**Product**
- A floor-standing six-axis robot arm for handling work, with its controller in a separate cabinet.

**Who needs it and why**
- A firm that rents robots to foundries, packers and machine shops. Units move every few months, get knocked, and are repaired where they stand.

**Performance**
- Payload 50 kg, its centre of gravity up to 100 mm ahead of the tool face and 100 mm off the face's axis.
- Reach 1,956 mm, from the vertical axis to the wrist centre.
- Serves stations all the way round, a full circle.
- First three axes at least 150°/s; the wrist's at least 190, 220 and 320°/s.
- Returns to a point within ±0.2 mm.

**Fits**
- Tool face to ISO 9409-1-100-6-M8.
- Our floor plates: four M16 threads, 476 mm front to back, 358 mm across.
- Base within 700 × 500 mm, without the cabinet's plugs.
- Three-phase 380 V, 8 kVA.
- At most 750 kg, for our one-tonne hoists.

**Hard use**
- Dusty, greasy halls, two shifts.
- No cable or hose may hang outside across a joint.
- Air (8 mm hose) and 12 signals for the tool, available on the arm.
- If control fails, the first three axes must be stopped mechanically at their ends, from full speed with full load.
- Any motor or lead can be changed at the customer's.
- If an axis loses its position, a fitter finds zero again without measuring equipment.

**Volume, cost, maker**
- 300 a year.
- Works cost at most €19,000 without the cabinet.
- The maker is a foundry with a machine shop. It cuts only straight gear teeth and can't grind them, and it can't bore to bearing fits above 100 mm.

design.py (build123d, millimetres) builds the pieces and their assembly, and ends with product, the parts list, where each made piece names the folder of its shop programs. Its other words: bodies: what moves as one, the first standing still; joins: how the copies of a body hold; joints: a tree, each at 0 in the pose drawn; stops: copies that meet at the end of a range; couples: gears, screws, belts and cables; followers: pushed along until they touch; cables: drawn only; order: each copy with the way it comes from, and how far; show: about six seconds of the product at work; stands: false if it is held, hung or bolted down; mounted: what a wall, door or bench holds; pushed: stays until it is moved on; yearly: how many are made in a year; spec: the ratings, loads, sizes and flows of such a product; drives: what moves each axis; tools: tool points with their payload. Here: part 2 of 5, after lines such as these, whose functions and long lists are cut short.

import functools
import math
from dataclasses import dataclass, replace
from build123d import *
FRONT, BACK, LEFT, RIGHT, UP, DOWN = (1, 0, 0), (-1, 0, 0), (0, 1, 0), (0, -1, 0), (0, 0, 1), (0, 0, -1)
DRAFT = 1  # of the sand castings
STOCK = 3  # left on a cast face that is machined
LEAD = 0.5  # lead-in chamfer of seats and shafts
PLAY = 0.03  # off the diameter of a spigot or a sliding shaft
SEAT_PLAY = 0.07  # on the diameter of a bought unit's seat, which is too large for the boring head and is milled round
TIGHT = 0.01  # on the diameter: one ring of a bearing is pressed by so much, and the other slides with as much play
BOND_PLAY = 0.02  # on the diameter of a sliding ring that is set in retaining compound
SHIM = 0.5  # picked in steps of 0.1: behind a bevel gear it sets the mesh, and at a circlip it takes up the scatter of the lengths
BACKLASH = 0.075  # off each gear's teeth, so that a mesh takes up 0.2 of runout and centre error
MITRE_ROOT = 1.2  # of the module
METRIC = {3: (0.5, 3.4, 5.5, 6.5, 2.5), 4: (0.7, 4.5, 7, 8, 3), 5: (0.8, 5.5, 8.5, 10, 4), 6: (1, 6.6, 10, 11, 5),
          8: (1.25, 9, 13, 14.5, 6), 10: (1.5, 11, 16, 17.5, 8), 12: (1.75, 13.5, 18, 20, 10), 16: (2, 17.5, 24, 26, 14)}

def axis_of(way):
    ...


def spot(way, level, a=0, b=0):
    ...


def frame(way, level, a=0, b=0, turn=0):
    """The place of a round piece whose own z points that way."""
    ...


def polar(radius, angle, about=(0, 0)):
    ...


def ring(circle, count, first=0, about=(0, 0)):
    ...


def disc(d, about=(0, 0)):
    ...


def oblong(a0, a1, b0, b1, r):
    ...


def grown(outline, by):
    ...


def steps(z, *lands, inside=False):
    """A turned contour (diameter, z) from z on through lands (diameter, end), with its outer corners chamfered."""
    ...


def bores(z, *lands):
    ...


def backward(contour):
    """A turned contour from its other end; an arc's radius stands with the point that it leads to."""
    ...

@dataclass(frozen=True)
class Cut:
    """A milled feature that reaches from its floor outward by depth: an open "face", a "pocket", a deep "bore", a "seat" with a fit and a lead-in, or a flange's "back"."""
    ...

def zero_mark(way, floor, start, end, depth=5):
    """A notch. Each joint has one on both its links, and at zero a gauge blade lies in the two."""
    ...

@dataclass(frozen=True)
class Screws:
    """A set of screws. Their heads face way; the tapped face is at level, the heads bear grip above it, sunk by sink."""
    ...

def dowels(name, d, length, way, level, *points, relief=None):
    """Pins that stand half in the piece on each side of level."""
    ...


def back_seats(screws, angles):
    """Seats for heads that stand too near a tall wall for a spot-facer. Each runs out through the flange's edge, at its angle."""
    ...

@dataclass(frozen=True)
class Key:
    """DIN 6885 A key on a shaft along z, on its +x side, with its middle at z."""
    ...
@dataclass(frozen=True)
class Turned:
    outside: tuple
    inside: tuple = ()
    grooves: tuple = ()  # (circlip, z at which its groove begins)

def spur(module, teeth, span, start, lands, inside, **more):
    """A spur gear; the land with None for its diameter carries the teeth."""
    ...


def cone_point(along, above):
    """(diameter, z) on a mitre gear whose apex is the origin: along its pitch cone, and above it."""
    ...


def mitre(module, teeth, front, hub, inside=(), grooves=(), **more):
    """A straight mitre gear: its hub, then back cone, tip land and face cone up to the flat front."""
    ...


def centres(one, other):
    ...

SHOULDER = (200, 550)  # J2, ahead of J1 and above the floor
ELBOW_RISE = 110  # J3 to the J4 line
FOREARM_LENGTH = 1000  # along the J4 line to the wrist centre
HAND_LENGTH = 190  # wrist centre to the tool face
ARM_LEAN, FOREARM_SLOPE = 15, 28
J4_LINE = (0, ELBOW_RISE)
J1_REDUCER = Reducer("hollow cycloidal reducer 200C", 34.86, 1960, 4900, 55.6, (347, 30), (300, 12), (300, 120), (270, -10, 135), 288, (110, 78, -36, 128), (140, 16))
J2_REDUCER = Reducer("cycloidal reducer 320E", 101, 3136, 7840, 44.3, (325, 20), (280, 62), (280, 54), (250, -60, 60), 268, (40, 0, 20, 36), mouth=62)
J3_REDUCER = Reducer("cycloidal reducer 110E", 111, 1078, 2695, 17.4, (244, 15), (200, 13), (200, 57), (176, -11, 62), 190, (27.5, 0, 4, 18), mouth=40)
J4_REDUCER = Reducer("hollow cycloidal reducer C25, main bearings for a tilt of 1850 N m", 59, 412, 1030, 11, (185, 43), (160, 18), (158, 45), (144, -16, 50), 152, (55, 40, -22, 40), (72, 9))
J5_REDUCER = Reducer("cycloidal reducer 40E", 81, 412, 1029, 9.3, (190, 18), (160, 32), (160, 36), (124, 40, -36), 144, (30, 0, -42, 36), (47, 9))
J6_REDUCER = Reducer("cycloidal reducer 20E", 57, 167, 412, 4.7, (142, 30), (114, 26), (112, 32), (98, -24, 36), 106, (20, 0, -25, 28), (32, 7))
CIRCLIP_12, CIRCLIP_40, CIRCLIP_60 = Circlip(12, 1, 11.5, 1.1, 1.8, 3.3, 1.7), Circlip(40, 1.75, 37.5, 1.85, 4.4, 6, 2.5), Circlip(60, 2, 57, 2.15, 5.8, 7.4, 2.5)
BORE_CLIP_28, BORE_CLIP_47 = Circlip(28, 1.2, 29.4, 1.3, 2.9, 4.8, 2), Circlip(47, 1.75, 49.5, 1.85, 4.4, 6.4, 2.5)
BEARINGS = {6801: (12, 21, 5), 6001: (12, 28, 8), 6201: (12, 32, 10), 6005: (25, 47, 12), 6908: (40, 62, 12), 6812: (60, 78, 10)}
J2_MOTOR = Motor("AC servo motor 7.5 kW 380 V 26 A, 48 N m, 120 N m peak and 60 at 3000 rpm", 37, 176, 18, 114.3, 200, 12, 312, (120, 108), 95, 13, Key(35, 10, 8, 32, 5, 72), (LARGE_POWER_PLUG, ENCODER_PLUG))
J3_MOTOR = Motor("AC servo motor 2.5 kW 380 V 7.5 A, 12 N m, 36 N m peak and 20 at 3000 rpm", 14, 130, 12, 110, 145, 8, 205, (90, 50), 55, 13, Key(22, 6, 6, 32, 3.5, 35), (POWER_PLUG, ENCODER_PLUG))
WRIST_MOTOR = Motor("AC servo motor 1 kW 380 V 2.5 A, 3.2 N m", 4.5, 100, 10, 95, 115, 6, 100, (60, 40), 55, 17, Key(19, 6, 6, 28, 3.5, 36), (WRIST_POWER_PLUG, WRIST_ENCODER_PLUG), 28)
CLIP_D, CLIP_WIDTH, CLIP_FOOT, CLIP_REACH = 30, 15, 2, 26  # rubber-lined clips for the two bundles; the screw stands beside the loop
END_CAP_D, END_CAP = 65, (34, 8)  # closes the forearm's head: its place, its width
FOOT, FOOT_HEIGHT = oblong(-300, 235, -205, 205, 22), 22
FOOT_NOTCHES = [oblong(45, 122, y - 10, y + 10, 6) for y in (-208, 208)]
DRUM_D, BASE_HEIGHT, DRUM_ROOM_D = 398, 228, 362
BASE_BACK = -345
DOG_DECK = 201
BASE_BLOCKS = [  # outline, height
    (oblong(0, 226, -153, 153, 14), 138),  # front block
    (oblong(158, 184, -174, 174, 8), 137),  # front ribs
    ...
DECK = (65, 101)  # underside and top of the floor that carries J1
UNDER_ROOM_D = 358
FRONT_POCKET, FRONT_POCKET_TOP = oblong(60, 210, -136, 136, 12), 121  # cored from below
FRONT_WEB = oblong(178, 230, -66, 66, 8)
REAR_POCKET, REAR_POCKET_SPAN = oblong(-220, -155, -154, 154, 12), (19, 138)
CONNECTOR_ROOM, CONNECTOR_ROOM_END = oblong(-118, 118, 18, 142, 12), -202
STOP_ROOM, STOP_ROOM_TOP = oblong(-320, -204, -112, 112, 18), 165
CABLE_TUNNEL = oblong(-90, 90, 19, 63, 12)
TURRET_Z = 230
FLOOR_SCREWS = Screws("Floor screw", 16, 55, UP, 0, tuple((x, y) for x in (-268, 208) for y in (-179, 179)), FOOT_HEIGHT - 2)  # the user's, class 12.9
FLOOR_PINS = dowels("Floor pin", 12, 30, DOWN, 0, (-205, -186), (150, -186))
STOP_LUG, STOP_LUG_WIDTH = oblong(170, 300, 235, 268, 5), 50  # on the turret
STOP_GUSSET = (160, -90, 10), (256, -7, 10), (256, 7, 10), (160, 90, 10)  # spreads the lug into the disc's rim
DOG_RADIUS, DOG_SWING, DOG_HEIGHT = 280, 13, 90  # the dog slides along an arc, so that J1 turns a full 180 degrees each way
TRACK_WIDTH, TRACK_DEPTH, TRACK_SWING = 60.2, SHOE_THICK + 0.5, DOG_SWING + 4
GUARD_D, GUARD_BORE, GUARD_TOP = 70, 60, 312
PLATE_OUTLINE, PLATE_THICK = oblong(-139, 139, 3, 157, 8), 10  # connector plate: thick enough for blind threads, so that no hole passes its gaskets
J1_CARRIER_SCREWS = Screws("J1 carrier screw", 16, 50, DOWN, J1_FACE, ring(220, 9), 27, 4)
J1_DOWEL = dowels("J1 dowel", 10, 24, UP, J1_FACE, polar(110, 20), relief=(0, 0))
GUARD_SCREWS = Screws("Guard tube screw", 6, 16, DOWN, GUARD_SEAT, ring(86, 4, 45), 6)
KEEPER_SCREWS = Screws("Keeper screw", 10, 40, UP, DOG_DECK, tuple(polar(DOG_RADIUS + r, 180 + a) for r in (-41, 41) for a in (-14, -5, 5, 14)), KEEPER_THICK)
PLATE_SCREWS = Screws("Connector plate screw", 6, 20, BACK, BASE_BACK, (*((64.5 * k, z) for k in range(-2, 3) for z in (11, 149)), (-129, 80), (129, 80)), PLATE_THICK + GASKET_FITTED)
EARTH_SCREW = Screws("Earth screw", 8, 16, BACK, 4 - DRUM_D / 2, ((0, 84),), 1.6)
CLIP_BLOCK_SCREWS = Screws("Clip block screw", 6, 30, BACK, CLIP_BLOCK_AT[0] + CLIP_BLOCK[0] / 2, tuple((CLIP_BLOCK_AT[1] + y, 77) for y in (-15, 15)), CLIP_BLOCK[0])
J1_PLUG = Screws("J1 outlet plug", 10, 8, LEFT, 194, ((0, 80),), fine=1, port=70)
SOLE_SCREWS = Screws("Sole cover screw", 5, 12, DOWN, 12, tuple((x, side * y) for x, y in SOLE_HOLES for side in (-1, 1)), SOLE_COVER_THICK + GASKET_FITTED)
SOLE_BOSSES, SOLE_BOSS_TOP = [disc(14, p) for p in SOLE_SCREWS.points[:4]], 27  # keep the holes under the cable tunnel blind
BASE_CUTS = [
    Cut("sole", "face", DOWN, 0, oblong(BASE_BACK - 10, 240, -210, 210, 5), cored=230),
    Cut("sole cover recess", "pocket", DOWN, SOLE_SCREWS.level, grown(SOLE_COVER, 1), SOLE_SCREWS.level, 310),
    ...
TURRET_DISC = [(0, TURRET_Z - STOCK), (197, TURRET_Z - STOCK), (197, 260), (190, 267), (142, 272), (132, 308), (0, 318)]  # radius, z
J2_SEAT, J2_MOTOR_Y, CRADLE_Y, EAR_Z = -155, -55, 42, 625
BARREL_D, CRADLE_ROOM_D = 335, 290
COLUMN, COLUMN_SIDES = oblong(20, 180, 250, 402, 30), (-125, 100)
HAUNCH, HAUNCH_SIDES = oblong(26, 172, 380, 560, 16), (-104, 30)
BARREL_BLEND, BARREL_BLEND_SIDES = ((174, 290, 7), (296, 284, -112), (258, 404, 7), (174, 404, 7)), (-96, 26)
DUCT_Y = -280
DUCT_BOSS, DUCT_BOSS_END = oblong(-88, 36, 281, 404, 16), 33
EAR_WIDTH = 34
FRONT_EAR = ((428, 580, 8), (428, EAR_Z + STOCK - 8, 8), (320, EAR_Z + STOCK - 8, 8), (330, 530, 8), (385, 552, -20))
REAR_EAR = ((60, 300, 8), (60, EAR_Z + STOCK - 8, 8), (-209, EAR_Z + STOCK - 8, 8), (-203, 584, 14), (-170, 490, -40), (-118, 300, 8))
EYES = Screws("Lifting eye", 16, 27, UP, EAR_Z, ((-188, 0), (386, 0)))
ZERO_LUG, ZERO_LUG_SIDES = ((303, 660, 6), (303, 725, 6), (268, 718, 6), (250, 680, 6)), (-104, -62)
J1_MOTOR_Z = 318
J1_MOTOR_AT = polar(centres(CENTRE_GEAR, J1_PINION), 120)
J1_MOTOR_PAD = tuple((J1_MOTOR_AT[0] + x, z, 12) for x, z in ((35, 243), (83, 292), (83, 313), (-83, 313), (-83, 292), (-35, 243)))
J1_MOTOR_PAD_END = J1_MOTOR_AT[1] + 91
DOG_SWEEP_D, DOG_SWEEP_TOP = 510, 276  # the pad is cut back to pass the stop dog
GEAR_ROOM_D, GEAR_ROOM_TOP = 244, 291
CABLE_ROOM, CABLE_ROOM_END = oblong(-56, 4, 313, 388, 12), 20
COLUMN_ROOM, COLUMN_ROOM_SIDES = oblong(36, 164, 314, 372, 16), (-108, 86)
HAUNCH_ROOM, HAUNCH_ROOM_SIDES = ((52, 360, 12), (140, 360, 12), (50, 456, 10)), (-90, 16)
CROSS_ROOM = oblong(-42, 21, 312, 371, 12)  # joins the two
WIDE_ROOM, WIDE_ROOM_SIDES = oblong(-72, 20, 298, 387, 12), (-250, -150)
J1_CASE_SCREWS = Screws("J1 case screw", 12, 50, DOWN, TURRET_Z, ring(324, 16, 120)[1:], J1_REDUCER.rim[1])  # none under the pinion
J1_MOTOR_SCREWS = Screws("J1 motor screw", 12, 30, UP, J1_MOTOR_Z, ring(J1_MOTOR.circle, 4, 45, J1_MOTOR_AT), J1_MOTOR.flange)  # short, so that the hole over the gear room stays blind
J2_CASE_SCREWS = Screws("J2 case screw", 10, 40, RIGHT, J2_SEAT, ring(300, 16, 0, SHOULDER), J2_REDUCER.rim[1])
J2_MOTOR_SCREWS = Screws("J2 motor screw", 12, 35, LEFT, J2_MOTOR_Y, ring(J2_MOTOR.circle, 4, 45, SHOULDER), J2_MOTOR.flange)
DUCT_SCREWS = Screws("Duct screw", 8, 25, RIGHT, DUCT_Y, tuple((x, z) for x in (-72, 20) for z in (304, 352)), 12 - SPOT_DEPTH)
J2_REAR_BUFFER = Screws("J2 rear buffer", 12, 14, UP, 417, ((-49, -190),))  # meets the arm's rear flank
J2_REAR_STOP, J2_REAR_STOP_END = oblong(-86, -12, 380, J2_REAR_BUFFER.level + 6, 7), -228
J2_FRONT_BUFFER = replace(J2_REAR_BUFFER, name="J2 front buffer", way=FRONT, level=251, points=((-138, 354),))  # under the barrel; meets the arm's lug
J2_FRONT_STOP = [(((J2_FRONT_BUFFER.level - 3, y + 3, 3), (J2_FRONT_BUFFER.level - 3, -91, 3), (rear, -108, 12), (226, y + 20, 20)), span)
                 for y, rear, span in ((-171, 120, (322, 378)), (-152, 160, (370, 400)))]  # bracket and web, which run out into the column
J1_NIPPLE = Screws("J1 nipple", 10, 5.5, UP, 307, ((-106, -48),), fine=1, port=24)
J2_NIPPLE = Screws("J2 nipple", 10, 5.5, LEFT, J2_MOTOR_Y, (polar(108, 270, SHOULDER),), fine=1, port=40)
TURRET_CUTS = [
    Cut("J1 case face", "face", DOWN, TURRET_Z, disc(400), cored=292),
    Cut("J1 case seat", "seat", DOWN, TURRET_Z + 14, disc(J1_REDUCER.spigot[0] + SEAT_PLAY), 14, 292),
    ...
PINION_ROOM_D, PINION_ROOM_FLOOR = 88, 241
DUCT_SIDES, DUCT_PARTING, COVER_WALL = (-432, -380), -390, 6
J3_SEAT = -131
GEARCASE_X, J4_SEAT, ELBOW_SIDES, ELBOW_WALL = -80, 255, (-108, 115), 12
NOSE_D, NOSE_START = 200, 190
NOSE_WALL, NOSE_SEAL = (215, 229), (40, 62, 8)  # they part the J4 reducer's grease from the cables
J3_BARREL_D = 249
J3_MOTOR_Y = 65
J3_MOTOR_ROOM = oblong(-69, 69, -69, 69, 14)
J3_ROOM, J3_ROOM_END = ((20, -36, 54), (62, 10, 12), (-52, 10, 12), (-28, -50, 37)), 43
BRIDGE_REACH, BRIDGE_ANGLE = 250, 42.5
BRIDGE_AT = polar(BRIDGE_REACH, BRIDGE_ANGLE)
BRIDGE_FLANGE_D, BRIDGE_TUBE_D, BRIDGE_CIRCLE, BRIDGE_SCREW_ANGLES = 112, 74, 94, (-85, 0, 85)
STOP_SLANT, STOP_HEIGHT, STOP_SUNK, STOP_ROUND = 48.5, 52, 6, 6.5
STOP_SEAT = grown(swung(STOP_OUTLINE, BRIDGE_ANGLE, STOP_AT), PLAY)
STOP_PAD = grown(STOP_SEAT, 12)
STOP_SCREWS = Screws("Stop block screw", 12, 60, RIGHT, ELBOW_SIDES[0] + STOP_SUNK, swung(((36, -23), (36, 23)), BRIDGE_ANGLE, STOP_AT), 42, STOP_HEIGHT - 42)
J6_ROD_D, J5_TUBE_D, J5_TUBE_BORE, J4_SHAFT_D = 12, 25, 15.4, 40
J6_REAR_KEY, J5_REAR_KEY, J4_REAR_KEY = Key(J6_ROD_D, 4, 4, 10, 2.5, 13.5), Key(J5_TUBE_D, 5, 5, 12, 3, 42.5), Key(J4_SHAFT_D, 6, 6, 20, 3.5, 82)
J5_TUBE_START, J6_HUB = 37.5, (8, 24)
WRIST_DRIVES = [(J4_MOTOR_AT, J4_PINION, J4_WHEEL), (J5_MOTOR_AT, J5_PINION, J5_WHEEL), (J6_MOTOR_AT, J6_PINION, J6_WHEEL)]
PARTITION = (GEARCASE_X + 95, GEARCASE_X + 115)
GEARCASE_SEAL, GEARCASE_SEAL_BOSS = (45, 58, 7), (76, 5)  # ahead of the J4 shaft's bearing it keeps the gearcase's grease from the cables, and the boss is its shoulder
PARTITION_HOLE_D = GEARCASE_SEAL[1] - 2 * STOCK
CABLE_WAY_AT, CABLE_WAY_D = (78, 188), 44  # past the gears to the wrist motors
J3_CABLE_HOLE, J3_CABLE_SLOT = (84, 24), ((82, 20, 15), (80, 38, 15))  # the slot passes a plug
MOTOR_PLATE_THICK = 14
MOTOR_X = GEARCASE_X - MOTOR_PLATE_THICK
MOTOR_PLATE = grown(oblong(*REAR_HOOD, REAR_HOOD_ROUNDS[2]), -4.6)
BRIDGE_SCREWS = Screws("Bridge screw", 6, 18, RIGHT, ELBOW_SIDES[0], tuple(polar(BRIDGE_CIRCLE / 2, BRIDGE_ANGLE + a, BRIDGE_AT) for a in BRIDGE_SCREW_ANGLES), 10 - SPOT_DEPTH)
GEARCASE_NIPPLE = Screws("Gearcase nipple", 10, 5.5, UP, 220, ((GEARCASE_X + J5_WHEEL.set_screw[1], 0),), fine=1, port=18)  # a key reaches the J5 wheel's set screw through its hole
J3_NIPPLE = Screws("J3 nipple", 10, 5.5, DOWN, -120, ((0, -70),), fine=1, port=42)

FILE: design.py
J4_NIPPLE = Screws("J4 nipple", 10, 5.5, DOWN, ELBOW_RISE - NOSE_D / 2 + 2, ((NOSE_WALL[1] + 5, 0),), fine=1, port=34)
ELBOW_PORTS = [GEARCASE_NIPPLE, J3_NIPPLE, J4_NIPPLE]
ELBOW_CUTS = [
    Cut("J3 case face", "face", RIGHT, J3_SEAT, disc(J3_BARREL_D + 4), cored=190),
    Cut("J3 case seat", "seat", RIGHT, J3_SEAT + 15, disc(J3_REDUCER.spigot[0] + SEAT_PLAY), 15, 192),
    Cut("bridge face", "pocket", RIGHT, ELBOW_SIDES[0], disc(BRIDGE_FLANGE_D + 10, BRIDGE_AT), cored=50),
    Cut("stop face", "pocket", RIGHT, ELBOW_SIDES[0], grown(STOP_PAD, 3)),
    Cut("stop block seat", "pocket", RIGHT, STOP_SCREWS.level, STOP_SEAT, STOP_SUNK),
    Cut("hood face", "face", LEFT, ELBOW_SIDES[1], oblong(-90, 115, -145, 105, 10)),
    Cut("J3 motor face", "pocket", LEFT, J3_MOTOR_Y, grown(J3_MOTOR_ROOM, -1.5)),
    Cut("J3 motor pilot", "seat", LEFT, J3_MOTOR_Y - 4, disc(J3_MOTOR.pilot + SEAT_PLAY), 4),
    Cut("input gear hole", "pocket", LEFT, J3_ROOM_END - 7, disc(42), J3_MOTOR_Y - J3_ROOM_END + 6),
    Cut("J3 cable slot", "pocket", LEFT, 60, J3_CABLE_SLOT, 56),
    Cut("gearcase face", "pocket", BACK, GEARCASE_X, oblong(ELBOW_SIDES[0] + 0.5, 130, -135, 238, 11)),
    Cut("J4 shaft bearing seat", "seat", BACK, PARTITION[0] + 12, disc(62 + BOND_PLAY, J4_LINE), 12, PARTITION_HOLE_D),
    Cut("gearcase seal seat", "seat", BACK, PARTITION[1], disc(GEARCASE_SEAL[1], J4_LINE), GEARCASE_SEAL[2] + 1, PARTITION_HOLE_D),
    Cut("J4 case face", "face", FRONT, J4_SEAT, disc(NOSE_D + 8, J4_LINE), cored=130),
    Cut("J4 case seat", "seat", FRONT, J4_SEAT - 20, disc(J4_REDUCER.spigot[0] + SEAT_PLAY, J4_LINE), 20, 136),
    Cut("lip seal seat", "seat", FRONT, NOSE_WALL[1] - NOSE_SEAL[2], disc(NOSE_SEAL[1], J4_LINE), NOSE_SEAL[2], 56),
    *[Cut("port spot", "pocket", port.way, port.level, disc(24, port.points[0]), 6) for port in ELBOW_PORTS],
    zero_mark(DOWN, -119, (0, J3_SEAT - 3), (0, -98)),  # J3
    zero_mark(UP, ELBOW_RISE + NOSE_D / 2 - 4, (J4_SEAT - 22, 0), (J4_SEAT + 3, 0)),  # J4
]
MOTOR_PLATE_CUTS = [
    *[Cut("motor pilot", "seat", BACK, MOTOR_X + 3.5, disc(WRIST_MOTOR.pilot, at), 3.5) for at, _, _ in WRIST_DRIVES],
    *[Cut("pinion hole", "pocket", BACK, GEARCASE_X + 0.5, disc(pinion.module * (pinion.teeth + 2) + 3.5, at), 11.5) for at, pinion, _ in WRIST_DRIVES],
    Cut("cable way", "pocket", BACK, GEARCASE_X + 0.5, disc(CABLE_WAY_D, CABLE_WAY_AT), MOTOR_PLATE_THICK + 0.5),
]
# The user's fittings sit on a plate over a hand hole. It draws out on the leads' slack, and with plug and hose pulled the hood comes off
USER_X, USER_Z = 104, -8
SERVICE_PLACE = frame(FRONT, USER_X)
SERVICE_PLATE, SERVICE_THICK, SERVICE_WINDOW = oblong(126, 238, USER_Z - 22, USER_Z + 22, 6), 5, oblong(140, 224, USER_Z - 16, USER_Z + 16, 7)
SERVICE_SCREWS = Screws("Service plate screw", 4, 12, FRONT, USER_X, tuple((y, USER_Z + z) for y in (133, 231) for z in (-15, 15)), SERVICE_THICK)
USER_SOCKET = Screws("User socket", 16, 8, FRONT, USER_X + SERVICE_THICK, ((154, USER_Z),), fine=1.5)
AIR_OUTLET = Screws("Air outlet", 12, 10, FRONT, USER_X + SERVICE_THICK, ((210, USER_Z),), fine=1.5)
SERVICE_HOLES, *SERVICE_PORTS = (s.within(SERVICE_PLACE) for s in (SERVICE_SCREWS, USER_SOCKET, AIR_OUTLET))
AIR_INLET = Screws("Air inlet", 12, 18, DOWN, 0, ((100, 79),), fine=1.5)  # on the connector plate
J3_HOOD_CUTS = [Cut("mouth", "face", RIGHT, ELBOW_SIDES[1], oblong(-90, 115, -145, 105, 10), cored=120), Cut("service pad", "face", FRONT, USER_X, oblong(96, 256, USER_Z - 28, USER_Z + 28, 18)),
                Cut("hand hole", "pocket", FRONT, USER_X - 10, SERVICE_WINDOW, 10)]
REAR_HOOD_CUTS = [Cut("mouth", "face", FRONT, GEARCASE_X, grown(MOTOR_PLATE, 10), cored=190), Cut("plate recess", "pocket", FRONT, MOTOR_X - 1, grown(MOTOR_PLATE, 0.1), MOTOR_PLATE_THICK + 1, 190)]

# ---------------------------------------------------------------- elbow bridge: origin on J3, x toward its tube
BRIDGE_PLACE, BRIDGE_TUBE_AT = Rot(0, -BRIDGE_ANGLE, 0), (BRIDGE_REACH, 0)
BRIDGE_HOLES = replace(BRIDGE_SCREWS, points=tuple(polar(BRIDGE_CIRCLE / 2, a, BRIDGE_TUBE_AT) for a in BRIDGE_SCREW_ANGLES))
BRIDGE_SEATS = back_seats(BRIDGE_HOLES, BRIDGE_SCREW_ANGLES)
BRIDGE = ((0, 0, 57), (*BRIDGE_TUBE_AT, 38))
BRIDGE_SIDES, BRIDGE_PARTING, LID_END = (-372, -338), -346, -397
BRIDGE_RING_D, BRIDGE_RING_SIDES = 148, (-354, -324)
LID_SCREWS = Screws("Lid screw", 6, 20, RIGHT, BRIDGE_SIDES[0], ((51, -46), (51, 46), (197, -35), (197, 35)), 9, 17)
LID_BOSS_D, LID_SCALLOP_D = 24, 20
LID_ROUNDS, LID_ROUND_HEIGHT = [disc(92), disc(54, BRIDGE_TUBE_AT)], 3
BRIDGE_CLIP_SCREW = Screws("Bridge clip screw", 6, 10, RIGHT, BRIDGE_PARTING - 7, ((165, -CLIP_REACH),), CLIP_FOOT)
BRIDGE_CUTS = [
    Cut("lid face", "face", RIGHT, BRIDGE_SIDES[0], grown(BRIDGE, 4)),
    Cut("clip boss", "pocket", RIGHT, BRIDGE_CLIP_SCREW.level, disc(22, BRIDGE_CLIP_SCREW.points[0])),
    Cut("neck hole", "pocket", RIGHT, BRIDGE_RING_SIDES[1] + 1, disc(94), 23, 86),
    Cut("flange face", "face", LEFT, ELBOW_SIDES[0], disc(BRIDGE_FLANGE_D + 6, BRIDGE_TUBE_AT), cored=50),
]
LID_CUTS = [Cut("joint face", "face", LEFT, BRIDGE_SIDES[0], grown(BRIDGE, 4)),
            *[Cut("screw scallop", "pocket", RIGHT, BRIDGE_SIDES[0] - LID_SCREWS.grip, disc(LID_SCALLOP_D, p), LID_SCREWS.sink) for p in LID_SCREWS.points]]

# ---------------------------------------------------------------- forearm: origin at the wrist centre
J4_CARRIER = frame(FRONT, J4_SEAT - FOREARM_LENGTH)
J4_FACE = J4_SEAT + J4_REDUCER.carrier[2] - FOREARM_LENGTH
FOREARM_BACK = J4_FACE - 3
FOREARM_CONTOUR = [(FOREARM_BACK - STOCK, 82), (-655, 80), (-510, 47), (-300, 46), (-20, 45)]  # x, radius
MIDDLE_BEARING_X, TUBE_SEAL = J4_FACE + 5, (J5_TUBE_D, 40, 7)  # the seal, ahead of the bearing, keeps J4's grease out of the forearm
TUBE_SEAL_X = MIDDLE_BEARING_X + 12 + 1 + TUBE_SEAL[2]
FOREARM_BORE_D, FOREARM_NECK_D, FOREARM_NECK_END = 72, 34, TUBE_SEAL_X + 5
FOREARM_BOSSES, FOREARM_BOSS_D = Screws("Bracket hole", 8, 12, UP, 59, ((-455, 0), (-250, 0))), 34
HEAD_D, HEAD_SIDES, HEAD_FLANGE_D, HEAD_FLANGE_END = 108, (-48, 45), 125, -25
TUBE_BEARING_X, J5_PILOT_D = -52, 61
BEVEL_SEAL, BEVEL_SEAL_X, BEVEL_SEAL_CORE_D = (40, 55, 7), -63, 51  # keeps the wrist's grease out of the forearm
DOG_POINT = (5.5, 4)  # DIN 561 M8: two such screws stand ahead of the tube bearing's outer ring
RETAINERS = [Screws("Bearing retainer", 8, 12, way, way[2] * 39.5, ((TUBE_BEARING_X + 12 + DOG_POINT[0] / 2 + 0.05, 0),)) for way in (UP, DOWN)]
J4_SCREW_RISE, J4_SCREW_PITCH, POCKET_FLOOR, POCKET_WIDTH, POCKET_SPAN = 61, 15, 53, 58, (-660, -505)
POCKET_ANGLES = (45, 135, 225, 315)
WASHER_PLATE, WASHER_PLATE_THICK = oblong(-7.5, 12.5, -22.5, 22.5, 2), 5
WASHER_PLATES = [frame(FRONT, POCKET_SPAN[0], *polar(J4_SCREW_RISE, a), turn=a) for a in POCKET_ANGLES]
J4_CARRIER_SCREWS = Screws("Forearm screw", 8, 55, FRONT, J4_FACE, tuple(polar(k * J4_SCREW_PITCH, a + 90, polar(J4_SCREW_RISE, a)) for a in POCKET_ANGLES for k in (-1, 0, 1)), POCKET_SPAN[0] + WASHER_PLATE_THICK - J4_FACE)
J4_DOWEL = dowels("J4 dowel", 8, 16, BACK, J4_FACE, (0, 58), relief=(0, 0))
FOREARM_HOLES = replace(J4_CARRIER_SCREWS, grip=POCKET_SPAN[0] - J4_FACE)
J4_DRAIN_AT = (0, -58)
J4_PLUG = Screws("J4 outlet plug", 10, 8, DOWN, -78, ((J4_FACE + 14, 0),), fine=1, port=19)
SCREW_POCKET = Cut("screw pocket", "pocket", UP, POCKET_FLOOR, oblong(*POCKET_SPAN, -POCKET_WIDTH / 2, POCKET_WIDTH / 2, 6.5), 32)
CARTRIDGE_SCREWS = Screws("Cartridge screw", 4, 35, LEFT, HEAD_SIDES[1], ring(48, 6, 30), 26, 5)
J5_NIPPLE = Screws("J5 nipple", 10, 5.5, DOWN, -43, ((0, 0),), fine=1, port=14)  # sunk, for the hand sweeps over it
J5_PLUG = Screws("J5 outlet plug", 10, 8, UP, 50, ((0, 0),), fine=1, port=21)
FOREARM_CUTS = [
    Cut("flange face", "face", BACK, FOREARM_BACK, disc(176), cored=30),
    Cut("J4 carrier seat", "seat", BACK, J4_FACE, disc(J4_REDUCER.carrier[0] + SEAT_PLAY), 3, 32),
    Cut("middle bearing seat", "seat", BACK, MIDDLE_BEARING_X + 12, disc(47 - TIGHT), MIDDLE_BEARING_X + 12 - J4_FACE, 32),
    Cut("tube seal seat", "seat", BACK, TUBE_SEAL_X, disc(TUBE_SEAL[1]), TUBE_SEAL[2] + 1, 32),
    Cut("grease drain", "pocket", BACK, J4_FACE + 20, disc(10, J4_DRAIN_AT), 20),
    Cut("head bore", "seat", FRONT, TUBE_BEARING_X + 13, disc(END_CAP_D), HEAD_FLANGE_D / 2 - 12 - TUBE_BEARING_X, 56),  # the bearing passes it freely
    Cut("tube bearing seat", "seat", FRONT, TUBE_BEARING_X, disc(62 + TIGHT), 13, 48),
    Cut("bevel seal seat", "bore", FRONT, BEVEL_SEAL_X, disc(BEVEL_SEAL[1]), TUBE_BEARING_X - BEVEL_SEAL_X, BEVEL_SEAL_CORE_D),
    Cut("J5 carrier face", "face", RIGHT, HEAD_SIDES[0], disc(HEAD_FLANGE_D + 4), cored=50),
    Cut("J5 carrier pilot", "seat", RIGHT, -8, disc(J5_PILOT_D), 40, 54),
    Cut("cartridge face", "pocket", LEFT, HEAD_SIDES[1], disc(HEAD_D + 4)),
    Cut("cartridge seat", "seat", LEFT, 18, disc(40), 27),
    *[Cut("bracket boss", "pocket", UP, FOREARM_BOSSES.level, disc(FOREARM_BOSS_D + 4, p)) for p in FOREARM_BOSSES.points],
    *[Cut("port spot", "pocket", port.way, port.level, disc(22, port.points[0]), HEAD_D / 2 + 1 - abs(port.level)) for port in (J5_NIPPLE, J5_PLUG)],
    *[Cut("retainer spot", "pocket", s.way, s.level, disc(18, s.points[0]), 9) for s in RETAINERS],
    Cut("outlet spot", "pocket", DOWN, J4_PLUG.level, disc(22, J4_PLUG.points[0]), 5),
    zero_mark(UP, 78, (FOREARM_BACK - 3, 0), (FOREARM_BACK + 22, 0)),  # J4
    zero_mark(RIGHT, -42.5, (-135, 0), (-113, 0), 4),  # J5
]

# ---------------------------------------------------------------- wrist gears and shafts; a mitre gear's origin is its apex
J6_FRONT_KEY = replace(J6_REAR_KEY, z=-21)
J5_INPUT_KEY, CROSS_KEY = Key(15, 5, 5, 12, 3, -31), Key(12, 4, 4, 10, 2.5, -84.5)
# Each gear on the J6 rod overhangs two bearings, 45 apart in front and 40 behind, in which the peak torque tilts the rod by 3 minutes of arc at most
ROD_BEARING_X, ROD_TAIL_BEARING_X, J5_TUBE_END, DRIVE_HUB_END = -39, -81.5, -82, -118
NEEDLE_BEARING, NEEDLE_D, NEEDLES, NEEDLE_Z = (J6_ROD_D, 16, 14), 1.5, 18, 65  # HK1214-2RS, in the J5 tube; its place from the gearcase's face
ROD_SEAL, ROD_SEAL_X = (J6_ROD_D, 22, 7), -49
TUBE_PRESS_D = J5_TUBE_D - 4 * TIGHT  # the bores that the J5 tubes are pressed into
J5_DRIVE_HUB = (*steps(DRIVE_HUB_END, (36, -71))[:-1], (40 + TIGHT, -66), *steps(-66, (40 + TIGHT, TUBE_BEARING_X + 12 + SHIM), (46, -33))[2:-1])  # a cone leads it into its seal
J5_DRIVE_BORES = bores(DRIVE_HUB_END, (TUBE_PRESS_D, J5_TUBE_END), (21 - TIGHT, ROD_TAIL_BEARING_X + BEARINGS[6801][2]), (18, ROD_SEAL_X), (ROD_SEAL[1], ROD_BEARING_X), (32 + BOND_PLAY, -21))
J5_DRIVE_BEVEL = mitre(2.5, 22, -21, J5_DRIVE_HUB, J5_DRIVE_BORES, ((CIRCLIP_40, TUBE_BEARING_X - CIRCLIP_40.slot),), set_screw=(5, DRIVE_HUB_END + 9))
J5_BEVEL = mitre(2.5, 22, -21, steps(-42 + SHIM, (30, -33))[:-1], bores(-42 + SHIM, (15, -21)), key=J5_INPUT_KEY, set_screw=(5, -36.5))
J6_BEVEL = mitre(2.5, 14, -12.5, steps(-29 + SHIM, (23, -21))[:-1], bores(-29 + SHIM, (J6_ROD_D, -12.5)), key=J6_FRONT_KEY, set_screw=(4, -24.2))
CHEEK_Y, CROSS_BEARINGS, SPUR_SPAN = 70, (30, 68), (80, 92)
BEVEL_SHAFT = mitre(2.5, 14, -12.5, steps(-96, (12 - BOND_PLAY, -CROSS_BEARINGS[0] - 8), (12 + TIGHT, SHIM - CROSS_BEARINGS[0]), (16.5, -22))[:-1], grooves=((CIRCLIP_12, -SPUR_SPAN[1] - CIRCLIP_12.slot),))
SIDE_GEAR_Y = CROSS_BEARINGS[1] + 8 + SHIM  # a second shim makes up for the one behind the bevel
SIDE_GEAR = spur(1.5, 28, (-SPUR_SPAN[1], -SPUR_SPAN[0]), -SPUR_SPAN[1], [(None, -SPUR_SPAN[0]), (18, -SIDE_GEAR_Y)], [(12, -SIDE_GEAR_Y)], key=CROSS_KEY)
IDLER_SEAT = SPUR_SPAN[0] + 1.5
IDLER = spur(1.5, 36, (SPUR_SPAN[0], SPUR_SPAN[1] + 1), SPUR_SPAN[0], [(None, SPUR_SPAN[1] + 1)], [(24, IDLER_SEAT), (28 - TIGHT, SPUR_SPAN[1] + 1)], grooves=((BORE_CLIP_28, IDLER_SEAT + 8),))
SIDE_SHAFT_X = 84
IDLER_AT = (SIDE_SHAFT_X / 2, math.sqrt(centres(SIDE_GEAR, IDLER) ** 2 - (SIDE_SHAFT_X / 2) ** 2))
IDLER_HOLE = dowels("Idler pin", 12, 32, LEFT, CHEEK_Y, IDLER_AT)
IDLER_PIN = Turned(steps(CHEEK_Y - 16, (IDLER_HOLE.size + 3 * TIGHT, CHEEK_Y), (16, IDLER_SEAT), (12 - TIGHT, 94)), grooves=((CIRCLIP_12, IDLER_SEAT + 8),))
# The bearing at a shaft's bevel is pressed onto the shaft and the other into the housing, so that the two halves slide together; the shim is picked beforehand, with a slip-fit set-up bearing.
# A spacer between the inner rings, longer than the housing's land by the end play, keeps all preload off the balls.
END_PLAY = 0.1
CROSS_BORES = bores(CROSS_BEARINGS[0], (28 + TIGHT, CROSS_BEARINGS[0] + 8 + END_PLAY), (24, CROSS_BEARINGS[1]), (28 - TIGHT, CROSS_BEARINGS[1] + 8))
BEARING_SPACER = Turned(steps(CROSS_BEARINGS[0] + 8, (17, CROSS_BEARINGS[1])), [(12.2, y) for y in (CROSS_BEARINGS[0] + 8, CROSS_BEARINGS[1])])
CHEEK_BEARING_Y = CHEEK_Y - 10
CHEEK_SEAL, CHEEK_SEAL_Y = (60, 75, 8), CHEEK_BEARING_Y - 9  # closes the spur room at the J5 joint; a cone leads the cartridge into it
CROSS_SPIGOT_D = 40 - PLAY  # of cartridge and sleeve
CARTRIDGE = Turned((*steps(CROSS_BEARINGS[0], (CROSS_SPIGOT_D, HEAD_SIDES[1]))[:2], (CROSS_SPIGOT_D, HEAD_SIDES[1]), (56.5, HEAD_SIDES[1]), *steps(HEAD_SIDES[1] + 4, (60 - BOND_PLAY, CROSS_BEARINGS[1] + 8))[1:]),
                   CROSS_BORES, ((CIRCLIP_60, CHEEK_Y),))
SLEEVE_SCREWS = Screws("Sleeve screw", 4, 12, LEFT, CHEEK_Y, ring(49, 3, 60, (SIDE_SHAFT_X, 0)), 4)
SLEEVE = Turned(steps(CROSS_BEARINGS[0], (CROSS_SPIGOT_D, CHEEK_Y), (58, CHEEK_Y + SLEEVE_SCREWS.grip), (38, CROSS_BEARINGS[1] + 8)), CROSS_BORES)
SHAFT_SHIFT = GEARCASE_X - FOREARM_LENGTH  # of the gearcase's face from the wrist centre
STEADY_X, STEADY_GAP = -545, (-3, 5.5)  # the bearing's rear face, and from there the tubes' ends
STEADY_SLEEVE = Turned(steps(-36, (34, 39)), bores(-36, (TUBE_PRESS_D, STEADY_GAP[0]), (19, 0), (21 - TIGHT, STEADY_GAP[1]), (TUBE_PRESS_D, 39)))
J5_TUBE_SPAN, J5_FRONT_TUBE_SPAN, J6_ROD_SPAN = (SHAFT_SHIFT + J5_TUBE_START, STEADY_X + STEADY_GAP[0]), (STEADY_X + STEADY_GAP[1], J5_TUBE_END), (SHAFT_SHIFT + 1.5, -13)
SHAFT_CONE = 2.5  # off the diameter of a shaft's end that passes a seal; keyseats and grooves are taped over for that
NEEDLE_X, NEEDLE_SEAT_D = SHAFT_SHIFT + NEEDLE_Z, NEEDLE_BEARING[1] - TIGHT
NEEDLE_SEAT = (*bores(J5_TUBE_SPAN[0], (NEEDLE_BEARING[1] + 0.2, NEEDLE_X - 1))[:-1], (NEEDLE_SEAT_D, NEEDLE_X), *[(d, NEEDLE_X + NEEDLE_BEARING[2]) for d in (NEEDLE_SEAT_D, J5_TUBE_BORE)])
J5_TUBE, J5_FRONT_TUBE = (Turned(((J5_TUBE_D - cone, start), *steps(start + cone - LEAD, (J5_TUBE_D - TIGHT, end))[1:]), (*mouth, (J5_TUBE_BORE, end)))
                          for (start, end), cone, mouth in ((J5_TUBE_SPAN, SHAFT_CONE, NEEDLE_SEAT), (J5_FRONT_TUBE_SPAN, 2 * LEAD, [(J5_TUBE_BORE, J5_FRONT_TUBE_SPAN[0])])))
J6_ROD_CLIPS = [(DOWN, SHAFT_SHIFT + J6_HUB[0]), (UP, SHAFT_SHIFT + J6_HUB[1] + SHIM), (DOWN, ROD_BEARING_X)]  # the side of a face that each lies on; the last is the front bearing's shoulder
J6_JOURNAL = (J6_ROD_D + TIGHT, ROD_BEARING_X), (J6_ROD_D + TIGHT, ROD_BEARING_X + BEARINGS[6201][2])
J6_ROD = Turned(((J6_ROD_D - SHAFT_CONE, J6_ROD_SPAN[0]), *[(J6_ROD_D - TIGHT, z) for z in (J6_ROD_SPAN[0] + SHAFT_CONE / 2, J6_JOURNAL[0][1])], *J6_JOURNAL,
                 *[(J6_ROD_D - TIGHT, z) for z in (J6_JOURNAL[1][1], J6_ROD_SPAN[1] - SHAFT_CONE / 2)], (J6_ROD_D - SHAFT_CONE, J6_ROD_SPAN[1])),
                grooves=tuple((CIRCLIP_12, z - CIRCLIP_12.slot * (side == DOWN)) for side, z in J6_ROD_CLIPS))
J5_TUBE_KEYS = [J5_REAR_KEY.open_seat(SHAFT_SHIFT)]
J6_ROD_KEYS = [J6_FRONT_KEY, J6_REAR_KEY.open_seat(SHAFT_SHIFT)]
J4_FRONT_KEY, J4_CLIP_Z = replace(J4_REAR_KEY, z=332), J4_SEAT + J4_REDUCER.sun[3] + SHIM - GEARCASE_X  # a shim and a circlip ahead of the reducer's input keep the shaft's bearing on its shoulder
J4_SHAFT_REAR = (*steps(67, (J4_SHAFT_D + TIGHT, 107), (GEARCASE_SEAL[0], 115))[:-1], (J4_SHAFT_D - PLAY, 121))  # journal and collar; a cone leads the collar into the gearcase's seal
J4_SHAFT = Turned((*J4_SHAFT_REAR, (J4_SHAFT_D - PLAY, 384 - SHAFT_CONE), (J4_SHAFT_D - SHAFT_CONE, 384)), bores(67, (28, 384)), ((CIRCLIP_40, J4_CLIP_Z),))

# ---------------------------------------------------------------- tilting housing, covers and tool flange: origin at the wrist centre
J5_SEAT = HEAD_SIDES[0] + J5_REDUCER.carrier[2]
J5_CASE = frame(RIGHT, J5_SEAT)
RING_D, RING_SIDES = 219, (-108, -49)
J6_SEAT, HAND_NOSE_D, HAND_NOSE_START = 138, 154, 40
J6_CASE = frame(FRONT, J6_SEAT)
J6_FACE = J6_SEAT + J6_REDUCER.carrier[2]
CHEEK = ((0, 0, 55), (SIDE_SHAFT_X, 0, 45), (*IDLER_AT, 46))
CHEEK_INNER, CHEEK_HOLE_D, GEAR_COVER_END, GEAR_COVER_RIM = 47, 64, 105, 13
J5_SWING, SWING_CLEARANCE = 115, 48  # each way; from the forearm's axis to the housing there
J5_CARRIER_SCREWS = Screws("J5 carrier screw", 10, 80, RIGHT, HEAD_SIDES[0], tuple(polar(48, a * side) for a in (45, 90, 135) for side in (-1, 1)), 65, 11)
J5_DOWEL = dowels("J5 dowel", 8, 16, RIGHT, HEAD_SIDES[0], polar(50, 160), relief=(0, 0))
J5_CASE_SCREWS = Screws("J5 case screw", 8, 35, RIGHT, J5_SEAT, ring(175, 12, 15), J5_REDUCER.rim[1])
WRIST_COVER_SCREWS = Screws("Wrist cover screw", 6, 22, RIGHT, RING_SIDES[0], ring(203, 8, 22.5 - FOREARM_SLOPE), 10, 24)
WRIST_COVER_HEIGHT = 34
BRACKET_SCREWS = Screws("Bracket screw", 8, 8, RIGHT, RING_SIDES[0] - WRIST_COVER_HEIGHT, tuple((x, z) for x in (-30, 0, 30) for z in (-29, 29)))  # they blank the threads for the user's valve bracket
BRACKET_HOLES = [replace(BRACKET_SCREWS, points=BRACKET_SCREWS.points[1:]), replace(BRACKET_SCREWS, name="J5 outlet", points=BRACKET_SCREWS.points[:1], port=17)]  # one lets the J5 reducer's grease out

WRIST_COVER_PLACE = frame(RIGHT, RING_SIDES[0])
WRIST_COVER = Turned((*steps(0, (217, WRIST_COVER_SCREWS.grip)), (204, WRIST_COVER_SCREWS.grip), (204, 18), (172, WRIST_COVER_HEIGHT, 16)), (*bores(0, (191, 4), (J5_REDUCER.body[0], 18))[:-2], (J5_REDUCER.body[0], 18), (0, 18)))
GEAR_COVER_SCREWS = Screws("Gear cover screw", 5, 40, LEFT, CHEEK_Y, (polar(47.5, 130), polar(47.5, 200), polar(47.5, 285), polar(37.5, 290, CHEEK[1]), polar(37.5, 50, CHEEK[1]), polar(38.5, 90, IDLER_AT)), 30, 6)  # their counterbores end above the grease room
J6_CASE_SCREWS = Screws("J6 case screw", 6, 35, FRONT, J6_SEAT, ring(127, 12, 15), 23, 7)
FLANGE_PLACE = frame(FRONT, J6_FACE)
FLANGE_THICK, FLANGE_PILOT_D = HAND_LENGTH - J6_FACE, 50
# tool face to ISO 9409-1-100-6-M8
TOOL_FLANGE = Turned(steps(-4, (FLANGE_PILOT_D - PLAY, 0), (125, FLANGE_THICK)), ((0, FLANGE_THICK - 6), (63, FLANGE_THICK - 6), *bores(0, (63, FLANGE_THICK))[2:]))
TOOL_HOLES = Screws("Tool hole", 8, FLANGE_THICK, UP, FLANGE_THICK, ring(100, 6))
TOOL_PIN = dowels("Tool pin", 8, 16, UP, FLANGE_THICK, polar(50, 90))
FLANGE_SCREWS = Screws("Tool flange screw", 8, 20, FRONT, J6_FACE, tuple(polar(40, a + k) for a in (30, 150, 270) for k in (-13, 13)), 7, 9)
J6_DOWEL = dowels("J6 dowel", 6, 12, BACK, J6_FACE, polar(37, 210), relief=(0, 0))
SPUR_NIPPLE = Screws("Spur room nipple", 10, COVER_WALL, LEFT, GEAR_COVER_END, ((30, -22),), fine=1)
SPUR_PLUG = replace(SPUR_NIPPLE, name="Spur room outlet plug", points=((64, 28),))
J6_NIPPLE = Screws("J6 nipple", 10, 5.5, DOWN, -73, ((100, 0),), fine=1, port=56)
J6_PLUG = Screws("J6 outlet plug", 10, 8, UP, FLANGE_THICK - 10, ((0, 0),), fine=1)  # in the tool flange, below its recess
FLANGE_CUTS = [Cut("outlet spot", "pocket", UP, J6_PLUG.level, disc(16), 4), zero_mark(DOWN, 5, (0, 61), (0, 66))]
HAND_CUTS = [
    Cut("cover face", "face", RIGHT, RING_SIDES[0], disc(RING_D + 4), cored=180),
    Cut("J5 rim room", "pocket", RIGHT, J5_SEAT, disc(191), J5_SEAT - RING_SIDES[0], 152),
    Cut("J5 case seat", "seat", RIGHT, RING_SIDES[1] + 1, disc(J5_REDUCER.spigot[0] + SEAT_PLAY), RING_SIDES[1] + 1 - J5_SEAT, 152),
    Cut("cheek face", "face", LEFT, CHEEK_Y, oblong(-60, 145, -60, 74, 10), 8),
    Cut("cartridge hole", "pocket", LEFT, CHEEK_INNER - 1, disc(CHEEK_HOLE_D), CHEEK_Y - CHEEK_INNER + 1, CHEEK_HOLE_D - 7),
    Cut("cheek bearing seat", "seat", LEFT, CHEEK_BEARING_Y, disc(78 - 3 * TIGHT), 10, CHEEK_HOLE_D),
    Cut("cheek seal seat", "seat", LEFT, CHEEK_SEAL_Y, disc(CHEEK_SEAL[1]), CHEEK_BEARING_Y - CHEEK_SEAL_Y, CHEEK_HOLE_D),
    Cut("sleeve seat", "seat", LEFT, 4, disc(40, CHEEK[1][:2]), CHEEK_Y - 4),
    Cut("J6 case face", "face", FRONT, J6_SEAT, disc(HAND_NOSE_D + 8), cored=100),
    Cut("J6 case seat", "seat", FRONT, J6_SEAT - 27, disc(J6_REDUCER.spigot[0] + SEAT_PLAY), 27, 106),
    Cut("port spot", "pocket", DOWN, J6_NIPPLE.level, disc(20, J6_NIPPLE.points[0]), 8),
    zero_mark(BACK, 4 - RING_D / 2, (-80, 0), (-52, 0)),  # J5
    zero_mark(UP, HAND_NOSE_D / 2 - 3, (J6_SEAT - 22, 0), (J6_SEAT + 3, 0)),  # J6
    Cut("bevel room", "pocket", FRONT, 72, disc(42), 40),
]
GEAR_COVER_CUTS = [Cut("joint face", "face", RIGHT, CHEEK_Y, grown(CHEEK, 4))]


# ---------------------------------------------------------------- features
def tangents(outline):
    """The straights of an outline: where the belt leaves each circle and meets the next."""
    straights = []
    for (a0, b0, r0), (a1, b1, r1) in zip(outline, (*outline[1:], outline[0])):
        angle = math.degrees(math.atan2(b1 - b0, a1 - a0) - math.acos((r0 - r1) / math.hypot(a1 - a0, b1 - b0)))
        straights.append((polar(r0, angle, (a0, b0)), polar(r1, angle, (a1, b1))))
    return straights


def drawn(outline):
    """An outline as a face on the xy plane."""
    if len(outline) == 1:
        return Face(Wire.make_circle(outline[0][2], Plane((*outline[0][:2], 0))))
    straights, edges = tangents(outline), []
    for (start, end), (following, _) in zip(straights, (*straights[1:], straights[0])):
        edges.append(Edge.make_line(start, end))
        if math.dist(end, following) > 1e-6:
            edges.append(Edge.make_tangent_arc(end, Vector(end) - Vector(start), following))
    return Face(Wire(edges))


def seen_from(outline, way, place):
    """An outline that lies across way, on the axes of place."""
    own = [(*tuple((place.inverse() * Pos(spot(way, 0, a, b))).position)[:2], r) for a, b, r in outline]
    return own if place.z_axis.direction.dot(Vector((FRONT, RIGHT, UP)[axis_of(way)])) > 0 else own[::-1]


def prism(outline, way, start, end, draft=0, edge=0):
    """An outline extruded along way's axis from one level to another, narrowing by draft, its far edge rounded."""
    place = frame(tuple(math.copysign(v, end - start) for v in way), start)
    face, height = drawn(seen_from(outline, way, place)), (0, 0, abs(end - start))
    body = Solid.extrude_taper(face, height, draft) if draft else Solid.extrude(face, height)
    if edge:
        body = body.fillet(edge, body.faces().sort_by(Axis.Z)[-1].edges())
    return body.move(place)


def slab(outline, sides, parting=0, edge=0):
    """A cast body between two levels of y, with draft to both sides of its parting."""
    return prism(outline, LEFT, parting, sides[0], DRAFT, edge) + prism(outline, LEFT, parting, sides[1], DRAFT, edge)


def smooth(rows, count):
    """Rows at even steps, on curves that pass through the given ones and never overshoot them."""
    rates = [[(v - u) / (b[0] - a[0]) for u, v in zip(a, b)] for a, b in zip(rows, rows[1:])]
    slopes = [rates[0], *([2 * p * q / (p + q) if p * q > 0 else 0 for p, q in zip(a, b)] for a, b in zip(rates, rates[1:])), rates[-1]]
    for level in count:
        k = max(n for n in range(len(rows) - 1) if n == 0 or rows[n][0] <= level)
        h = rows[k + 1][0] - rows[k][0]
        t = (level - rows[k][0]) / h
        yield [(1 + 2 * t) * (1 - t) ** 2 * a + t * (1 - t) ** 2 * h * p + t * t * (3 - 2 * t) * b + t * t * (t - 1) * h * q
               for a, b, p, q in zip(rows[k], rows[k + 1], slopes[k], slopes[k + 1])]


def lofted(rows, way, parting, wall=0, span=None, sections=12):
    """A flowing body along x or z through rows (level, y0, y1, low, high, corner radius), with draft from its parting in y; with wall, the room in it."""
    start, end = span or (rows[0][0], rows[-1][0])
    lean, faces = math.tan(math.radians(1.5 * DRAFT)), []
    for level, y0, y1, low, high, r in smooth(rows, [start + (end - start) * k / (sections - 1) for k in range(sections)]):
        a, b = lean * (parting - y0 - r), lean * (y1 - r - parting)
        outline = [(parting, low + wall, 0), (y1 - r, low + r + b, r - wall), (y1 - r, high - r - b, r - wall),
                   (parting, high - wall, 0), (y0 + r, high - r - a, r - wall), (y0 + r, low + r + a, r - wall)]
        faces.append(drawn(outline).moved(Plane(spot(way, level), x_dir=LEFT, z_dir=way).location))
    with BuildPart() as body:
        loft(faces)
    return body.part


def remove(*bodies):
    add(list(bodies), mode=Mode.SUBTRACT)


def revolved(points):
    """A body about z through points (diameter, z); a third number makes the way to that point an arc of that radius."""
    with BuildLine(Plane.XZ) as contour:
        for a, b in zip(points, (*points[1:], points[0][:2])):
            if len(b) > 2:
                RadiusArc((a[0] / 2, a[1]), (b[0] / 2, b[1]), -b[2])
            elif math.dist(a[:2], b) > 1e-6:
                Line((a[0] / 2, a[1]), (b[0] / 2, b[1]))
    return Solid.revolve(Face(contour.wire()), 360, Axis.Z)


def tube(outer, inner, z0, z1):
    return revolved([(inner, z0), (outer, z0), (outer, z1), (inner, z1)])


def turn(shape):
    """Adds a turned body with its bore and circlip grooves."""
    first, last = shape.outside[0][1], shape.outside[-1][1]
    inside = [*([] if shape.inside and shape.inside[0][1] == first else [(0, first)]), *shape.inside, *([] if shape.inside and shape.inside[-1][1] == last else [(0, last)])]
    add(revolved([*shape.outside, *backward(inside)]))
    for clip, z in shape.grooves:
        remove(tube(*sorted((clip.groove, 2 * clip.d - clip.groove), reverse=True), z, z + clip.slot))


def cutter(cut):
    if cut.kind != "seat":
        return prism(cut.outline, cut.way, cut.floor, cut.floor + sum(cut.way) * cut.depth)
    a, b, r = cut.outline[0]
    bore = [(0, 0), (2 * r, 0), (2 * r, cut.depth - LEAD), (2 * r + 2 * LEAD + 0.2, cut.depth + 0.1), (0, cut.depth + 0.1)]
    return revolved(bore).move(frame(cut.way, cut.floor, a, b))


def machine(cuts):
    """Takes away milled faces, pockets and seats."""
    remove(*map(cutter, cuts))


def holes(screws, contour):
    hole = revolved([(0, contour[0][1]), *contour, (0, contour[-1][1])])
    return [hole.moved(frame(screws.way, screws.level, *p)) for p in screws.points]


def tap(*sets):
    """Tapped holes, with the drilled hole under the thread."""
    remove(*[hole for s in sets for hole in holes(s, [(s.size - s.pitch, -s.drilled), (s.size - s.pitch, -s.thread), (s.size, -s.thread), (s.size, 0.01)])])


def drill(*sets):
    """Clearance holes, with counterbores where the heads are sunk."""
    cutters = []
    for s in sets:
        _, clear, _, sunk, _ = METRIC[s.size]
        cutters += holes(s, [(clear, -0.01), *([(clear, s.grip), (sunk, s.grip), (sunk, s.grip + s.sink + 0.01)] if s.sink else [(clear, s.grip + 0.01)])])
    remove(*cutters)


def ream(*sets):
    """Dowel holes, in the face that looks the pins' way."""
    remove(*[hole for pins in sets for hole in holes(pins, [(pins.size, -pins.length / 2 - 1), (pins.size, 0.01)])])


def keyseat(*keys):
    for key in keys:
        remove(prism([(x, 0, key.width / 2) for x in ((key.width - key.length) / 2, (key.length - key.width) / 2)], UP, 0, key.height).moved(key.place))


def keyway(key, z0, z1):
    with Locations((key.roof / 2, 0, (z0 + z1) / 2)):
        Box(key.roof, key.width, abs(z1 - z0), mode=Mode.SUBTRACT)


def set_screw_hole(size, z):
    remove(prism(disc(size, (0, z)), LEFT, 0, 32))


def flank(module, teeth, root, backlash, tip, count=6):
    """One side of the gap between two involute teeth, from root to tip: (radius, angle from the gap's middle)."""
    pitch, pressure = module * teeth / 2, math.radians(20)
    base, low, high = pitch * math.cos(pressure), pitch - root * module, pitch + tip * module

    def angle(radius):
        roll = math.acos(min(base / radius, 1))
        return math.degrees((math.pi * module / 2 + backlash) / (2 * pitch) - math.tan(pressure) + pressure + math.tan(roll) - roll)

    return [(r, angle(r)) for r in (low + (high - low) * k / count for k in range(count + 1))]


def gap_outline(side):
    """The gap whose one flank runs through these points."""
    other = [Vector(p.X, -p.Y, p.Z) for p in side]
    return Wire([Edge.make_spline(side), Edge.make_line(side[-1], other[-1]), Edge.make_spline(other[::-1]), Edge.make_line(other[0], side[0])])


def mitre_flank(gear, count=6):
    """A mitre gear's flank at the heel, for the gap on +x: the involute of its back cone."""
    cone = gear.module * gear.teeth / math.sqrt(2)
    points = []
    for radius, angle in flank(gear.module, gear.teeth * math.sqrt(2), MITRE_ROOT, BACKLASH, 1.1, count):
        d, z = cone_point(cone, radius - cone)
        point = Vector(*polar(d / 2, angle * math.sqrt(2)), z)
        points.append(point * (cone * math.sqrt(2) / (point.X - point.Z)))  # onto the plane that touches the back cone
    return points


def hub_fixings(gear):
    if gear.key:
        keyway(gear.key, gear.blank.outside[0][1], gear.blank.outside[-1][1])
    if gear.set_screw:
        set_screw_hole(*gear.set_screw)


def spur_gear(gear):
    side, body = flank(gear.module, gear.teeth, 1.25, BACKLASH, 1), gear.module * (gear.teeth - 3)
    flanks = [[polar(r, 360 * (k + 0.5) / gear.teeth + way * angle) for r, angle in side[::way]] for k in range(gear.teeth) for way in (-1, 1)]
    outline = [edge for points, following in zip(flanks, (*flanks[1:], flanks[0])) for edge in (Edge.make_spline([Vector(p) for p in points]), Edge.make_line(points[-1], following[0]))]
    with BuildPart() as wheel:
        turn(replace(gear.blank, outside=[(min(d, body), z) for d, z in gear.blank.outside]))
        hub_fixings(gear)
        extrude(Pos(0, 0, gear.span[0]) * Face(Wire(outline), [Wire.make_circle(body / 2)]), gear.span[1] - gear.span[0], dir=UP)
    return wheel.part


def mitre_gear(gear):
    """The gaps run straight toward the apex."""
    gap = Solid.make_loft([gap_outline([p * size for p in mitre_flank(gear)]) for size in (0.55, 1.05)], ruled=True)
    with BuildPart() as wheel:
        turn(gear.blank)
        hub_fixings(gear)
        remove(*[gap.rotate(Axis.Z, 360 * (k + 0.5) / gear.teeth) for k in range(gear.teeth)])
    return wheel.part


# ---------------------------------------------------------------- castings: the skin as cast, its cored rooms, then the machining
# The patternmaker's fillets in the inside corners aren't drawn
@functools.cache
def base_skin():
    with BuildPart() as skin:
        add(prism(FOOT, UP, -STOCK, FOOT_HEIGHT, DRAFT, 4))
        remove(*[prism(notch, UP, FOOT_HEIGHT, -STOCK, DRAFT) for notch in FOOT_NOTCHES])
        add(prism(disc(DRUM_D), UP, -STOCK, BASE_HEIGHT + STOCK, DRAFT))
        for outline, height in BASE_BLOCKS:
            add(prism(outline, UP, -STOCK, height, DRAFT, 4))
        add(prism(grown(PLATE_OUTLINE, 2), BACK, BASE_BACK + 12, BASE_BACK - STOCK))
        remove(prism(disc(DRUM_ROOM_D), UP, BASE_HEIGHT + STOCK, DECK[1], DRAFT, 8))
    return skin.part


@functools.cache
def base_room():
    with BuildPart() as room:
        add([prism(FRONT_POCKET, UP, -STOCK, FRONT_POCKET_TOP, DRAFT, 6), prism(REAR_POCKET, UP, *REAR_POCKET_SPAN, edge=6)])
        remove(prism(disc(DRUM_D - 4), UP, DECK[0] - 10, BASE_HEIGHT), prism(FRONT_WEB, UP, -STOCK, BASE_HEIGHT))
        add(prism(disc(UNDER_ROOM_D), UP, -STOCK, DECK[0], DRAFT, 8))
        add(prism(disc(GUARD_D - 2 * STOCK), UP, DECK[0], DECK[1]))
        add(prism(CONNECTOR_ROOM, FRONT, BASE_BACK - STOCK, CONNECTOR_ROOM_END, edge=8))
        add(prism(CABLE_TUNNEL, FRONT, CONNECTOR_ROOM_END - 20, -100))
        add(prism(STOP_ROOM, UP, 100, STOP_ROOM_TOP, edge=8))
        remove(*[prism(disc(22, p), FRONT, -DRUM_ROOM_D / 2, CLIP_BLOCK_SCREWS.level - STOCK, 3 * DRAFT) for p in CLIP_BLOCK_SCREWS.points])
        remove(*[prism(boss, UP, SOLE_SCREWS.level, SOLE_BOSS_TOP, DRAFT) for boss in SOLE_BOSSES])
    return room.part


def dog_track(width):
    with BuildSketch() as track:
        SlotArc(Edge.make_circle(DOG_RADIUS, start_angle=180 - TRACK_SWING, end_angle=180 + TRACK_SWING), width)
    return track.sketch


def make_base():
    with BuildPart() as base:
        add(base_skin())
        remove(base_room())
        machine(BASE_CUTS)
        extrude(Pos(0, 0, DOG_DECK) * dog_track(TRACK_WIDTH), TRACK_DEPTH, dir=DOWN, mode=Mode.SUBTRACT)
        drill(FLOOR_SCREWS, J1_CARRIER_SCREWS)
        tap(SOLE_SCREWS, GUARD_SCREWS, KEEPER_SCREWS, PLATE_SCREWS, EARTH_SCREW, CLIP_BLOCK_SCREWS, J1_PLUG)
        ream(J1_DOWEL, FLOOR_PINS)
    return base.part


@functools.cache
def turret_skin():
    with BuildPart() as barrel:
        add(slab(disc(BARREL_D, SHOULDER), (J2_SEAT - STOCK, CRADLE_Y)))
        remove(prism(oblong(0, 400, EAR_Z - 2, 800, 1), LEFT, J2_MOTOR_Y + STOCK, 2 * CRADLE_Y))  # open above the motor
    with BuildPart() as skin:
        add(revolved([(2 * r, z) for r, z in TURRET_DISC]))
        add(slab(STOP_LUG, (-STOP_LUG_WIDTH / 2, STOP_LUG_WIDTH / 2), edge=3))
        add(slab(STOP_LUG, (-2 * STOP_LUG_WIDTH, 2 * STOP_LUG_WIDTH)) & prism(STOP_GUSSET, UP, TURRET_Z, J1_MOTOR_Z))
        add(slab(COLUMN, COLUMN_SIDES, edge=24))
        add(slab(HAUNCH, HAUNCH_SIDES, edge=10))
        add(barrel.part)
        add(slab(BARREL_BLEND, BARREL_BLEND_SIDES, edge=4))
        add(slab(DUCT_BOSS, (DUCT_Y - STOCK, DUCT_BOSS_END)))
        add(prism(J1_MOTOR_PAD, LEFT, 0, J1_MOTOR_PAD_END, DRAFT, 6) - tube(2 * DOG_SWEEP_D, DOG_SWEEP_D, TURRET_Z, DOG_SWEEP_TOP))
        for ear in (FRONT_EAR, REAR_EAR):
            add(slab(ear, (-EAR_WIDTH / 2, EAR_WIDTH / 2), edge=4))
        add(prism(ZERO_LUG, LEFT, *ZERO_LUG_SIDES[::-1], DRAFT, 3))
        add(prism(J2_REAR_STOP, LEFT, 0, J2_REAR_STOP_END, DRAFT))
        add([prism(outline, UP, *span) for outline, span in J2_FRONT_STOP])
    return skin.part


@functools.cache
def turret_room():
    with BuildPart() as room:
        add(prism(disc(GEAR_ROOM_D), UP, TURRET_Z - STOCK, GEAR_ROOM_TOP, edge=4))
        add(prism(disc(J1_REDUCER.spigot[0] - 2 * STOCK), UP, TURRET_Z - STOCK, TURRET_Z + 16))
        add(prism(disc(GUARD_D + 8), UP, GEAR_ROOM_TOP, GUARD_TOP + 2))
        add(prism(disc(54), UP, GUARD_TOP, GUARD_TOP + 20, edge=6))
        add(prism(disc(PINION_ROOM_D, J1_MOTOR_AT), UP, J1_MOTOR_Z + 8, PINION_ROOM_FLOOR, edge=4))
        add(prism(CABLE_ROOM, LEFT, DUCT_Y - STOCK, CABLE_ROOM_END, edge=6))
        add(slab(COLUMN_ROOM, COLUMN_ROOM_SIDES, edge=10))
        add(prism(HAUNCH_ROOM, LEFT, *HAUNCH_ROOM_SIDES, edge=5))
        add(prism(disc(CRADLE_ROOM_D, SHOULDER), LEFT, CRADLE_Y + 1, J2_MOTOR_Y + STOCK, DRAFT))
        add(prism(WIDE_ROOM, LEFT, *WIDE_ROOM_SIDES))
        add(prism(CROSS_ROOM, FRONT, -30, 60))
        add(prism(disc(J2_REDUCER.spigot[0] - 2 * STOCK, SHOULDER), LEFT, J2_SEAT - STOCK, J2_SEAT + 65))
        add(prism(disc(J2_MOTOR.pilot - 2 * STOCK, SHOULDER), LEFT, J2_SEAT, J2_MOTOR_Y + STOCK))
    return room.part


def make_turret():
    with BuildPart() as turret:
        add(turret_skin())
        remove(turret_room())
        machine(TURRET_CUTS)
        tap(J1_CASE_SCREWS, J1_MOTOR_SCREWS, J2_CASE_SCREWS, J2_MOTOR_SCREWS, DUCT_SCREWS, EYES, J2_REAR_BUFFER, J2_FRONT_BUFFER, J1_NIPPLE, J2_NIPPLE)
    return turret.part
